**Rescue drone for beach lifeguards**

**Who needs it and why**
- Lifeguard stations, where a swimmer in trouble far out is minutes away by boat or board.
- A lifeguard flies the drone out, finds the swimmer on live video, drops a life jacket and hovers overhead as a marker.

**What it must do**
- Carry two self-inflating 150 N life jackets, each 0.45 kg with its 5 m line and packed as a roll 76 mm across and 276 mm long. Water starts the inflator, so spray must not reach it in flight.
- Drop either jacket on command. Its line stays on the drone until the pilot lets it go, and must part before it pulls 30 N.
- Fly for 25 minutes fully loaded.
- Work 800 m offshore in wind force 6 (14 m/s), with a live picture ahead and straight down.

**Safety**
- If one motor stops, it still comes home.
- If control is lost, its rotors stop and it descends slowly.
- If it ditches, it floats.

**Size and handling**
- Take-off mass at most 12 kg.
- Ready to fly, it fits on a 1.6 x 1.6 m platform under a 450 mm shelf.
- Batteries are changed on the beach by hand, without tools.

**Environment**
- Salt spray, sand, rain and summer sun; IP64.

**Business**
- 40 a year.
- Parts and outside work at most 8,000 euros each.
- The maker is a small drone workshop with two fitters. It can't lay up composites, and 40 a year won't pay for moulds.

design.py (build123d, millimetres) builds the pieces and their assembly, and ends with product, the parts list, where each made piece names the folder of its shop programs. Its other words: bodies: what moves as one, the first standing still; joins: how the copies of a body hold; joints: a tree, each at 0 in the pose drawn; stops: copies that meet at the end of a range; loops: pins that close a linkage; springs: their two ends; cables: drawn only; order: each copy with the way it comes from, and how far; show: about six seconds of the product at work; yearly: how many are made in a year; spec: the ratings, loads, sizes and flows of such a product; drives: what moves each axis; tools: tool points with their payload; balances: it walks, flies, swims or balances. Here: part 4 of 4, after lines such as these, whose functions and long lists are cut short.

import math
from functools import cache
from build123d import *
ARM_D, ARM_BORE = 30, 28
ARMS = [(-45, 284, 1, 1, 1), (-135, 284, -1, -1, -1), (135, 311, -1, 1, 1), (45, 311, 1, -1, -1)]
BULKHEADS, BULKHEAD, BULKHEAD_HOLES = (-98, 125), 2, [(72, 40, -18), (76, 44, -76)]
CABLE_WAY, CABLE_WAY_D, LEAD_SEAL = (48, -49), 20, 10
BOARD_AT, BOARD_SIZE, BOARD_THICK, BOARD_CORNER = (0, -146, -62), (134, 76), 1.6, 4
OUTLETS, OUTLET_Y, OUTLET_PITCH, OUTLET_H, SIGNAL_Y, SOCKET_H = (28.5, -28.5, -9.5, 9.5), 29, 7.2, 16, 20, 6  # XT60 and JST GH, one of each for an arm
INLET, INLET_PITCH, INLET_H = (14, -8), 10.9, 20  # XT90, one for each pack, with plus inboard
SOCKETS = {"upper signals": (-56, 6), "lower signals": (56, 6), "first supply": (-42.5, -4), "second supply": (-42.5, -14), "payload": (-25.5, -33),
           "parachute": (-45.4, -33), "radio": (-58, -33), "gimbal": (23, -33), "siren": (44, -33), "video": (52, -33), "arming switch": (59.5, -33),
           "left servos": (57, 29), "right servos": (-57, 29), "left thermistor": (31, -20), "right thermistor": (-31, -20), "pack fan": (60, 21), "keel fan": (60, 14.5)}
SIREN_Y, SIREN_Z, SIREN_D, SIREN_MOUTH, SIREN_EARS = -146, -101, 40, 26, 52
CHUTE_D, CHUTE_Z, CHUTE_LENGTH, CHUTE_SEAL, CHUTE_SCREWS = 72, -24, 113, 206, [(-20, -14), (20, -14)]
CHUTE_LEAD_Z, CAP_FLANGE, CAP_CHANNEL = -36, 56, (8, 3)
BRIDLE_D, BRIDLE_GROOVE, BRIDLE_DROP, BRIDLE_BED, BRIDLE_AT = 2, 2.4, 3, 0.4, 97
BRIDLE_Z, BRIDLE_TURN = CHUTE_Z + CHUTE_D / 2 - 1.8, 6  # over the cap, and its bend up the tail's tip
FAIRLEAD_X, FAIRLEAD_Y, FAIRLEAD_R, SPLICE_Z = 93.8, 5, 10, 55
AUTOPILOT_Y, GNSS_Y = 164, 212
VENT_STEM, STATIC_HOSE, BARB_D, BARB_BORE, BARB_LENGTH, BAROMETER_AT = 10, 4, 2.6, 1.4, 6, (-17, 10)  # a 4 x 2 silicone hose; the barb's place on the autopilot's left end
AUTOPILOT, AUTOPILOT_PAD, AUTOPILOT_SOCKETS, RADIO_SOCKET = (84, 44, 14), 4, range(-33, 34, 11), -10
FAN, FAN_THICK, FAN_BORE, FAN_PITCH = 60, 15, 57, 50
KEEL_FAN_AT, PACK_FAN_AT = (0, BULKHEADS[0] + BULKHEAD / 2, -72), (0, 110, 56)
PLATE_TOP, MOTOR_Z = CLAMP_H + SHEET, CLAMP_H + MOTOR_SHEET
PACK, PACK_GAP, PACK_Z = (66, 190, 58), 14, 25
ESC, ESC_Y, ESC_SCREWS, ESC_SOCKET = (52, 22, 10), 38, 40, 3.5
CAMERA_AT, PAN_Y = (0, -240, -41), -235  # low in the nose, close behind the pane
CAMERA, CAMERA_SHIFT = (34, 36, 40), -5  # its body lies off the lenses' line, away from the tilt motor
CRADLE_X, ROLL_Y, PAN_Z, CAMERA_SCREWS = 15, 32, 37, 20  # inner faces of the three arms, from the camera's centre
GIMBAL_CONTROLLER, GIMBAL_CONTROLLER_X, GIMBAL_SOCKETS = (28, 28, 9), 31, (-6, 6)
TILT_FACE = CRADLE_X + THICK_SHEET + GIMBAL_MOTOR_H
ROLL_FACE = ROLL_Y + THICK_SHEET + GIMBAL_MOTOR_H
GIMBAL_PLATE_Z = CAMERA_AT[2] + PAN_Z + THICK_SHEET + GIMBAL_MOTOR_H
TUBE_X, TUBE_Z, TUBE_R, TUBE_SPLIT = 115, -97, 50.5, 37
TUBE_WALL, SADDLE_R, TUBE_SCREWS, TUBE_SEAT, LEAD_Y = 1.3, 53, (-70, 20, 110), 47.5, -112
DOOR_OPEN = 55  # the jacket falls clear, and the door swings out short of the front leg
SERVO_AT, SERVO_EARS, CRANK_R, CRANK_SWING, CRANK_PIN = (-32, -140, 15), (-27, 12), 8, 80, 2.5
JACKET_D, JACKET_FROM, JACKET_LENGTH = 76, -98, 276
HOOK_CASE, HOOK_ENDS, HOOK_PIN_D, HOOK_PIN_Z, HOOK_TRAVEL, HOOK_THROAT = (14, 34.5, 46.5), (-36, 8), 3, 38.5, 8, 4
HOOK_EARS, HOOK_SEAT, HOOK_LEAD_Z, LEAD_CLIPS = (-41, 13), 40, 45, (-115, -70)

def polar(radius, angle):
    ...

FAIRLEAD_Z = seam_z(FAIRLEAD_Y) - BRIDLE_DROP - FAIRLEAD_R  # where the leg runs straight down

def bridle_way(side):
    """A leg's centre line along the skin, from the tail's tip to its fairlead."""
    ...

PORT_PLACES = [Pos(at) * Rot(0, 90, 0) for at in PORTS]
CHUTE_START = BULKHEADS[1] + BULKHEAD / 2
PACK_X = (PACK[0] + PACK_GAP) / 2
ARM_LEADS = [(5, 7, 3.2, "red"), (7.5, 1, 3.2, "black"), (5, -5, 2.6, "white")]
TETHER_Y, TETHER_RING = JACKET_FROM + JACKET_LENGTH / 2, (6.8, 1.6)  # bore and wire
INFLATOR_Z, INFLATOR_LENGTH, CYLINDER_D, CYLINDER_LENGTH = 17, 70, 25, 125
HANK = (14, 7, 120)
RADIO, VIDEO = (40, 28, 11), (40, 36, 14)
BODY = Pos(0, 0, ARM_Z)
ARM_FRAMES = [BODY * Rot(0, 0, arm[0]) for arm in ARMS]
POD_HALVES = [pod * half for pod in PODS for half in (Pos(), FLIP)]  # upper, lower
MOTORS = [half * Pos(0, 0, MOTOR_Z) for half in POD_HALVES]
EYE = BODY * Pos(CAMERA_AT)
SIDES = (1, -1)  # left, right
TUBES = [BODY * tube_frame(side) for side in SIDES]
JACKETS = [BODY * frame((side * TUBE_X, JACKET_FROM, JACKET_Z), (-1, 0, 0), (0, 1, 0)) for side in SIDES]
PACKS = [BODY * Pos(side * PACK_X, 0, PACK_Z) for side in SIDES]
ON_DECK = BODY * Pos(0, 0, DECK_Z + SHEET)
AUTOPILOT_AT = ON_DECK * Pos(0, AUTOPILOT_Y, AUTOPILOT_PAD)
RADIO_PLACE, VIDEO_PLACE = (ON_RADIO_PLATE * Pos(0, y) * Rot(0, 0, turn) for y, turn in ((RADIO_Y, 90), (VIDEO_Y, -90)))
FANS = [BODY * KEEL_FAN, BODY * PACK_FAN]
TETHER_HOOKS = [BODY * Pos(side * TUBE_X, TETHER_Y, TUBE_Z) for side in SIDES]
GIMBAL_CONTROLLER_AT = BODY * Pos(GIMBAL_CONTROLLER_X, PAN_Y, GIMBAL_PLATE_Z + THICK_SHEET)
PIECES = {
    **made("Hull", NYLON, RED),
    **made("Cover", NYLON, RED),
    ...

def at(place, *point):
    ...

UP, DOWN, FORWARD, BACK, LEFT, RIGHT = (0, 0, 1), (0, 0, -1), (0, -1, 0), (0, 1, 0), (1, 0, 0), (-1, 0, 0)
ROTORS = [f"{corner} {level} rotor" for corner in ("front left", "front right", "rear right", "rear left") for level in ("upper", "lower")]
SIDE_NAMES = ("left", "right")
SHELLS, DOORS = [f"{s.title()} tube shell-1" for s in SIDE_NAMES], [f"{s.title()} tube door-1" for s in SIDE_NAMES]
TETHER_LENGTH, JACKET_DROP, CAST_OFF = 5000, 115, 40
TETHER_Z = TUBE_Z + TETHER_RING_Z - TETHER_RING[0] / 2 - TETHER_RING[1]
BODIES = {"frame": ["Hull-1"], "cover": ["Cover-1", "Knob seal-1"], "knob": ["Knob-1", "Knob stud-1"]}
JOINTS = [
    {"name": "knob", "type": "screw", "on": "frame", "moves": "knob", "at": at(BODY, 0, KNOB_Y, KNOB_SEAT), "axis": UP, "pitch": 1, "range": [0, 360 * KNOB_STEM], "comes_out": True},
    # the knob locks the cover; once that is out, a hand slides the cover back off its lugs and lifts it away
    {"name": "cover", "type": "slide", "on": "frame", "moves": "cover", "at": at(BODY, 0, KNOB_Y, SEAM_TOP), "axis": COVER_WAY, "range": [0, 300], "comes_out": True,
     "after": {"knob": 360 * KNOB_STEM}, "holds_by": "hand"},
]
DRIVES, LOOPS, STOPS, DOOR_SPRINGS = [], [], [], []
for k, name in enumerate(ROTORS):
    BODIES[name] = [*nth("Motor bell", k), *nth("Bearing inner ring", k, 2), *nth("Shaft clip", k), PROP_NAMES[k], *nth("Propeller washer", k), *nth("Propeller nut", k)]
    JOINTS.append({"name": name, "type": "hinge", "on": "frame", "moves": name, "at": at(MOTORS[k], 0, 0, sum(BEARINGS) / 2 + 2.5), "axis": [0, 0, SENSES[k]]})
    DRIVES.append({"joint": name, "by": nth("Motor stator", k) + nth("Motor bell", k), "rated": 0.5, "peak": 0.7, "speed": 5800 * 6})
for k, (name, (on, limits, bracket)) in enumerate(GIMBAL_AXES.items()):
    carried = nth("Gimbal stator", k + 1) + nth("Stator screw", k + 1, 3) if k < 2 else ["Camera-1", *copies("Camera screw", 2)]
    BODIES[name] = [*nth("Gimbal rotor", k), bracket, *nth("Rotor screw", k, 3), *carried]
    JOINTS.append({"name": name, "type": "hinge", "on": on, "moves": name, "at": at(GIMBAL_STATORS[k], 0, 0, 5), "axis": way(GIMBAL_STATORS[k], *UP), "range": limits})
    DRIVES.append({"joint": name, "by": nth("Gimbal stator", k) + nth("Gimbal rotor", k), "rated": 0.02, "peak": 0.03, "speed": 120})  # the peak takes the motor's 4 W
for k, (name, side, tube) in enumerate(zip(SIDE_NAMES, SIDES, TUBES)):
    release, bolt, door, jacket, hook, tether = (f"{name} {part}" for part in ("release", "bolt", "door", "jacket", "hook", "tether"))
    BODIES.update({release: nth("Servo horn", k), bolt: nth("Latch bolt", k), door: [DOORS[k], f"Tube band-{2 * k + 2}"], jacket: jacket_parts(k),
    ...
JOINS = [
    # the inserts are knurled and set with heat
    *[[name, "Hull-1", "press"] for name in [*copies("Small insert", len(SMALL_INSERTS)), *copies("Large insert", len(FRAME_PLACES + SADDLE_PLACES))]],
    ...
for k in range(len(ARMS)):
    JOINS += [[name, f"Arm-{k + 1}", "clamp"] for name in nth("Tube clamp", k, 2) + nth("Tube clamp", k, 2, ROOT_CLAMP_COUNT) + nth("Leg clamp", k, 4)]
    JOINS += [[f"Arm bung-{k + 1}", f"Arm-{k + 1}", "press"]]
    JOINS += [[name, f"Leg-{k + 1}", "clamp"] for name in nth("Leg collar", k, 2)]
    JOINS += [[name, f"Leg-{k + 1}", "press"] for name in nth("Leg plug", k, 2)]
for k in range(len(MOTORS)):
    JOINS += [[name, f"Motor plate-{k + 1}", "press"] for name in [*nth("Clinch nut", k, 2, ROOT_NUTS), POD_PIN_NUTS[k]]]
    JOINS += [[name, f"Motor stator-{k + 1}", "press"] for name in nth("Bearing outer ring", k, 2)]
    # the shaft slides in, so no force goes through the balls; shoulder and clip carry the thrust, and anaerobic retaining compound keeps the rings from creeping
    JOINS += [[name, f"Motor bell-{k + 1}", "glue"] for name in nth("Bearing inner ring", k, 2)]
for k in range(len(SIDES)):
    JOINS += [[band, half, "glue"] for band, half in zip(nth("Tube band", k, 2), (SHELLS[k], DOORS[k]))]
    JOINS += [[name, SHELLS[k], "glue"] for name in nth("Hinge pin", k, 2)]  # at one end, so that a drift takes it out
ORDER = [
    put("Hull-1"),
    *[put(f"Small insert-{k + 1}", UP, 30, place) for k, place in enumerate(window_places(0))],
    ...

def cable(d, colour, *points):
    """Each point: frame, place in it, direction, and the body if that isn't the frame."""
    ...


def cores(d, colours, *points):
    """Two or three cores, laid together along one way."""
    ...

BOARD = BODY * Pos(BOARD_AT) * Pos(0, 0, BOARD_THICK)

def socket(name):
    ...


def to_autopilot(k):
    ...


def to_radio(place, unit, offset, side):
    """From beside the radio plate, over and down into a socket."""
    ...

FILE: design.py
def to_gimbal_controller(k):
    return GIMBAL_CONTROLLER_AT, (GIMBAL_SOCKETS[k], 0, GIMBAL_CONTROLLER[2] - 2), DOWN


def lane(side, angle):
    """Through a cable way of the front bulkhead, at an angle in its bundle or in the middle, and along under the frame."""
    across, up = (0, 0) if angle is None else polar(5.5, angle)
    return [(BODY, (side * CABLE_WAY[0] + across, y, CABLE_WAY[1] + up), BACK) for y in (BULKHEADS[0], -10)]


def aft(name, angle):
    """From a socket, over the board and into the lane on its side."""
    x, y = SOCKETS[name]
    start, end = lane(math.copysign(1, x), angle)
    lane_x, lane_y, lane_z = Vector(start[1]) - Vector(BOARD_AT)
    over = (BOARD, ((x + lane_x) / 2, y + 0.4 * (lane_y - y), lane_z / 2 + 16), (lane_x - x, lane_y - y, 0))
    return socket(name), over, start, end


def riser(side, angle):
    """Up beside the lower plate, between the rear arm and the deck."""
    across, up = (0, 0) if angle is None else polar(5.5, angle)
    return (BODY, (side * 62 + across, 80, -42 + up), (0.15 * side, 1, 0.3)), (BODY, (side * 68 + across, 107 - up, 0), (0, 0.25, 1))


def up_to_deck(side, angle, k):
    """Over the deck's edge, behind the fan, into one of the autopilot's sockets."""
    x = AUTOPILOT_SOCKETS[k]
    return *riser(side, angle), (BODY, ((x + side * 62) / 2, 142, 50 + 2 * k), (x - side * 62, 45, 0)), to_autopilot(k)


def bridle(side):
    """A leg of 2 mm Dyneema, good for 4 kN, is bedded in soft silicone in its groove and potted in its fairlead.

    Inside, it forks to a Prusik hitch round each arm of its side: the arms take the shock, and the aircraft hangs level.
    """
    skin, splice = bridle_way(side), (side * FAIRLEAD_X, FAIRLEAD_Y, SPLICE_Z)
    x, tip, _ = skin @ 0
    stations = [distance / skin.length for distance in (0, 6, 12, 19, 27, 36, 47, 60, 80, 110, 160, 230, 290, skin.length)]
    cords = [cable(BRIDLE_D, "red", (BODY, (x, CHUTE_START + CHUTE_LENGTH, BRIDLE_Z), BACK), (BODY, (x, tip - BRIDLE_TURN, BRIDLE_Z), BACK),
                   *[(BODY, skin @ s, skin % s) for s in stations], (BODY, (*splice[:2], FAIRLEAD_Z), DOWN), (BODY, splice, DOWN))]
    wrap = (ARM_D + BRIDLE_D) / 2
    for arm in ARM_FRAMES:
        if at(arm, 1, 0, 0)[0] * side > 0:
            knot = 90 - 45 * math.copysign(1, at(arm, 0, 1, 0)[0] * side)  # on its upper, outer side
            hitch = [(arm, (BRIDLE_AT, *polar(wrap, knot + turn)), (0, *polar(1, knot + turn + 90))) for turn in range(0, 361, 90)]
            down = Vector(at(arm, *hitch[0][1])) - Vector(at(BODY, *splice))
            cords += [cable(BRIDLE_D, "red", *hitch), cable(BRIDLE_D, "red", (BODY, splice, down), (Pos(), at(arm, *hitch[0][1]), down))]
    return cords


def drive_cables(k):
    arm, half, level, outlet = ARM_FRAMES[k // 2], POD_HALVES[k], (1, -1)[k % 2], OUTLETS[k // 2]
    leads = []
    for (across, up, d, colour), land, pole in zip(ARM_LEADS, (6, 0, -6), (1, -1, 0)):
        y, z, rise, end_y = level * across, level * up, 12 - level * up / 2, ESC_Y + land
        start = (outlet + pole * OUTLET_PITCH / 2, OUTLET_Y + 1.7 * level, OUTLET_H) if pole else (outlet + 2 * level, SIGNAL_Y, SOCKET_H)
        hub_x, hub_y, _ = at(arm, rise, y, 0)
        run, turn = -38 - 0.6 * hub_y, (end_y - across) / 2
        leads.append(cable(d, colour, (BOARD, start, UP), (BODY, (0.9 * start[0], BULKHEADS[0], (-30 - 2 * level) if pole else -24), BACK), (BODY, (hub_x, hub_y - 14, run), BACK),
                           (arm, (rise, y, z - 11), UP), (arm, (rise + 11, y, z), LEFT), (half, (50, across, up), LEFT),
                           (half, (50 + turn, across + turn, (up + 12) / 2), (0, 1, (12 - up) / 50)), (half, (50, end_y, 12), RIGHT), (half, (ESC[0] / 2 - ESC_SOCKET, end_y, 12), RIGHT)))
    for out, back, angle in ((45, 35, 106), (41, 31.5, 120), (37, 28, 134)):
        leads.append(cable(3.2, "black", (half, (ESC_SOCKET - ESC[0] / 2, out, 10.5), RIGHT), (half, (-31, out, 10.5), RIGHT), (half, (-40, (out + back) / 2, 16), (0, back - out, 11)),
                           (half, (-31, back, MOTOR_Z + 3), LEFT), (half, (*polar(25, angle), MOTOR_Z + 3), (1, -1, 0))))
    return leads


def side_cables(k):
    side, tube, hook, name = SIDES[k], TUBES[k], TETHER_HOOKS[k], SIDE_NAMES[k]
    leads = [cable(5.6, colour, (PACKS[k], (side * offset, -PACK[1] / 2 - 6, PACK[2] / 2), FORWARD), (BODY, (side * (PACK_X / 2 + offset), -150, 14), (-0.2 * side, -0.2, -1)),
                   (BOARD, (side * (INLET[0] + offset), INLET[1], INLET_H), DOWN)) for colour, offset in (("red", -INLET_PITCH / 2), ("black", INLET_PITCH / 2))]
    x, y = SOCKETS[f"{name} thermistor"]
    thermistor = cable(2, "grey", (PACKS[k], (0, -PACK[1] / 2 - 6, PACK[2] / 2 + 4), FORWARD), (BODY, (side * (PACK_X - 4), BOARD_AT[1] + y + 5, 16), (-0.1 * side, -0.2, -1)),
                       (BOARD, (x, y, SOCKET_H), DOWN))
    # the hook's cores share the servo's jacket until they are through the seal
    shared = (socket(f"{name} servos"), (BODY, (side * 65, LEAD_Y - 2, -39), (side, 0.2, 0)), (tube, (0, LEAD_Y, SADDLE_R + 7), DOWN), (tube, (0, LEAD_Y, TUBE_R - 6), DOWN))
    servo = cable(3.2, "black", *shared, (tube, (-4 * side, SERVO_AT[1] + 7.5, SERVO_AT[2]), FORWARD))
    release = cores(1.1, ("red", "black", "white"), *shared, (hook, (-side * 12, LEAD_Y - TETHER_Y + 12, 36), (side, 1, 0.5)), *[(hook, (0, y, HOOK_LEAD_Z), BACK) for y in LEAD_CLIPS],
                    (hook, (-side * 5.2, HOOK_EARS[0] - 3, HOOK_LEAD_Z - 1), BACK), (hook, (-side * 5.2, HOOK_ENDS[0], HOOK_LEAD_Z - 1), BACK))
    tether = cable(2, "yellow", (BODY, (side * TUBE_X, TETHER_Y, TETHER_Z), DOWN, f"{name} tether"),
                   (JACKETS[k], (0, INFLATOR_Z + CYLINDER_D / 2 + HANK[1], JACKET_LENGTH / 2), FORWARD, f"{name} jacket"))
    return [*leads, thermistor, servo, *release, tether, *bridle(side)]


PAN_LEAD_Z, OVER_GIMBAL = GIMBAL_PLATE_Z - 3, GIMBAL_PLATE_Z + 22
# socket on the board, diameter, colour, angle in the bundle, socket of the autopilot
AUTOPILOT_LEADS = [("upper signals", 3.5, "white", 180, 0), ("first supply", 3, "red", 120, 1), ("second supply", 3, "red", 60, 2), ("payload", 4, "grey", 0, 3),
                   ("lower signals", 3.5, "white", 60, 6)]
CABLES = [
    *[lead for k in range(len(MOTORS)) for lead in drive_cables(k)],
    *[lead for k in range(len(SIDES)) for lead in side_cables(k)],
    *[cable(d, colour, *aft(name, angle), *up_to_deck(math.copysign(1, SOCKETS[name][0]), angle, k)) for name, d, colour, angle, k in AUTOPILOT_LEADS],
    cable(2.4, "red", *aft("video", 240), *to_radio(VIDEO_PLACE, VIDEO, 2, 1)),
    cable(2, "blue", (BODY, (-10, PAN_Y + 10, PAN_LEAD_Z), (-0.6, 1, 0)), (BODY, (-36, -180, -12), (-0.3, 0.6, -1)), (BODY, (-44, -140, -31), (-0.1, 1, -0.25)), *lane(-1, None),
          *to_radio(VIDEO_PLACE, VIDEO, -2, -1)),
    cable(3, "grey", *aft("parachute", 240), (BODY, (-30, 84, -46), (0.6, 1, 0.1)), (BODY, (0, CHUTE_START - 8, CHUTE_LEAD_Z), BACK), (BODY, (0, CHUTE_START, CHUTE_LEAD_Z), BACK)),
    cable(2.4, "grey", *aft("radio", 300), *to_radio(RADIO_PLACE, RADIO, -2, -1)),
    cable(2.4, "grey", (RADIO_PLACE, (RADIO_SOCKET + 2, 0, RADIO[2] - 2), UP), (BODY, (26, 58, -58), (1, 0, 0.35)), *up_to_deck(1, 180, 5)),
    *cores(1.4, ("red", "black"), socket("siren"), (BOARD, (44, -38, 14), (0.1, -1, 0)), (BOARD, (44, -43, 2), DOWN), (BOARD, (30, -32, -10), (-1, 1, 0)), (BODY, (6, SIREN_Y - 8, SIREN_Z + 24), DOWN)),
    cable(3, "grey", (ON_DECK, (20, GNSS_Y - 15, 5), (0.8, -0.6, 0)), (BODY, (30, 191, 40), UP), (BODY, (21, 177, 50), (-0.5, -1, 0)), to_autopilot(4)),
    cable(STATIC_HOSE, "blue", (BODY * PORT_PLACES[2], (0, 0, -VENT_STEM - BARB_LENGTH), DOWN), (AUTOPILOT_AT, (AUTOPILOT[0] / 2 + BARB_LENGTH, *BAROMETER_AT), RIGHT)),
    *cores(1.2, ("white", "black"), *aft("arming switch", 0), *riser(1, 0), (BODY, (60, 144, 26), (-0.3, 1, 0.1)), (BODY * PORT_PLACES[0], (0, 0, -18), (-0.05, 0.1, 1))),
    *cores(1.2, ("red", "black"), *aft("pack fan", 120), *riser(1, 120), (BODY, (50, PACK_FAN_AT[1] + 7, PACK_FAN_AT[2] - 18), (-1, 0, 0.5)), (FANS[1], (FAN / 2, 15, FAN_THICK / 2), RIGHT)),
    *cores(1.2, ("red", "black"), *aft("keel fan", 180)[:3], (BODY, (40, BULKHEADS[0] + 14, -54), (-0.5, 0, -1)), (FANS[0], (FAN / 2, -10, FAN_THICK / 2), RIGHT)),
    cable(2.6, "black", socket("gimbal"), (BODY, (26, -179, GIMBAL_PLATE_Z - 18), UP), (BODY, (34, -214, OVER_GIMBAL), (0.2, -1, 0.1)), to_gimbal_controller(1)),
    cable(2, "black", (BODY, (10, PAN_Y + 10, PAN_LEAD_Z), (0.4, 1, 0)), (BODY, (15, PAN_Y + 32, PAN_LEAD_Z), BACK), (BODY, (17, PAN_Y + 41, GIMBAL_PLATE_Z + 7), UP),
          (BODY, (22, PAN_Y + 16, OVER_GIMBAL - 2), (0.2, -1, 0)), to_gimbal_controller(0)),
    cable(2, "black", (BODY, (-14, PAN_Y, PAN_LEAD_Z), RIGHT), (BODY, (-34, PAN_Y + 22, GIMBAL_PLATE_Z - 12), (0, 1, -0.6)), (EYE, (-32, ROLL_FACE - 3, 12), (0.3, 0, -1), "pan"),
          (EYE, (-14, ROLL_FACE - 3, 0), LEFT, "pan")),
    cable(2, "black", (EYE, (0, ROLL_FACE - 3, -14), DOWN, "pan"), (EYE, (16, ROLL_Y - 4, -34), (0.6, -1, 0), "pan"), (EYE, (TILT_FACE - 3, 0, -14), UP, "roll")),
    cable(2, "black", (EYE, (TILT_FACE - 1, 0, 0), RIGHT, "roll"), (EYE, (CAMERA_SHIFT + CAMERA[0] / 2, 0, 0), RIGHT, "tilt")),
]

def flying(turns, **others):
    return {**{name: 360 * turns for name in ROTORS}, **{name.replace("_", " "): value for name, value in others.items()}}


product = {
    "name": "Lifeguard rescue drone",
    "yearly": 40,
    "pieces": PIECES,
    "bodies": BODIES,
    "joins": JOINS,
    "joints": JOINTS,
    "drives": DRIVES,
    "loops": LOOPS,
    "stops": STOPS,
    "springs": DOOR_SPRINGS,
    "cables": CABLES,
    "order": ORDER,
    "balances": True,
    "tools": [{"on": "Camera-1", "at": at(EYE, 0, -CAMERA[1] / 2, 0), "payload_kg": 0},
              *[{"on": shell, "at": at(tube, 0, TUBE_SCREWS[1], 0), "payload_kg": 0.45} for shell, tube in zip(SHELLS, TUBES)]],
    "show": [
        {"move": flying(2, pan=20, roll=15, tilt=20), "seconds": 1, "steady": True},
        {"move": flying(5, pan=-20, roll=-15, tilt=-30), "seconds": 1.2, "steady": True},
        {"move": flying(8, pan=0, roll=0, tilt=-90), "seconds": 1, "steady": True},
        {"move": flying(9, left_release=CRANK_SWING, right_release=CRANK_SWING), "seconds": 0.5, "steady": True},
        {"move": flying(11, left_door=DOOR_OPEN, right_door=DOOR_OPEN), "seconds": 0.8, "steady": True},
        {"move": flying(12, left_jacket=JACKET_DROP - CAST_OFF, right_jacket=JACKET_DROP - CAST_OFF), "seconds": 0.4, "steady": True},
        {"move": flying(13, left_hook=HOOK_TRAVEL, right_hook=HOOK_TRAVEL), "seconds": 0.4, "steady": True},
        {"move": flying(15, left_tether=CAST_OFF, right_tether=CAST_OFF, tilt=-60), "seconds": 0.8, "steady": True},
    ],
    "spec": {
        "grams": 9950,
        "volts": 22.2,
        "watts": 1400,
        "ip": 64,
        "run_hours": 0.42,
        # the barometer's air, from behind the static port's membrane to its hose
        "flows": [{"of": "air", "bar": 0, "in": at(BODY * PORT_PLACES[2], 0, 0, 0), "out": at(BODY * PORT_PLACES[2], 0, 0, 1 - VENT_STEM - BARB_LENGTH), "bore": BARB_BORE}],
        "loads": [{"on": f"Motor plate-{2 * k + 1}", "newtons": 47, "way": UP} for k in range(len(ARMS))],
    },
}
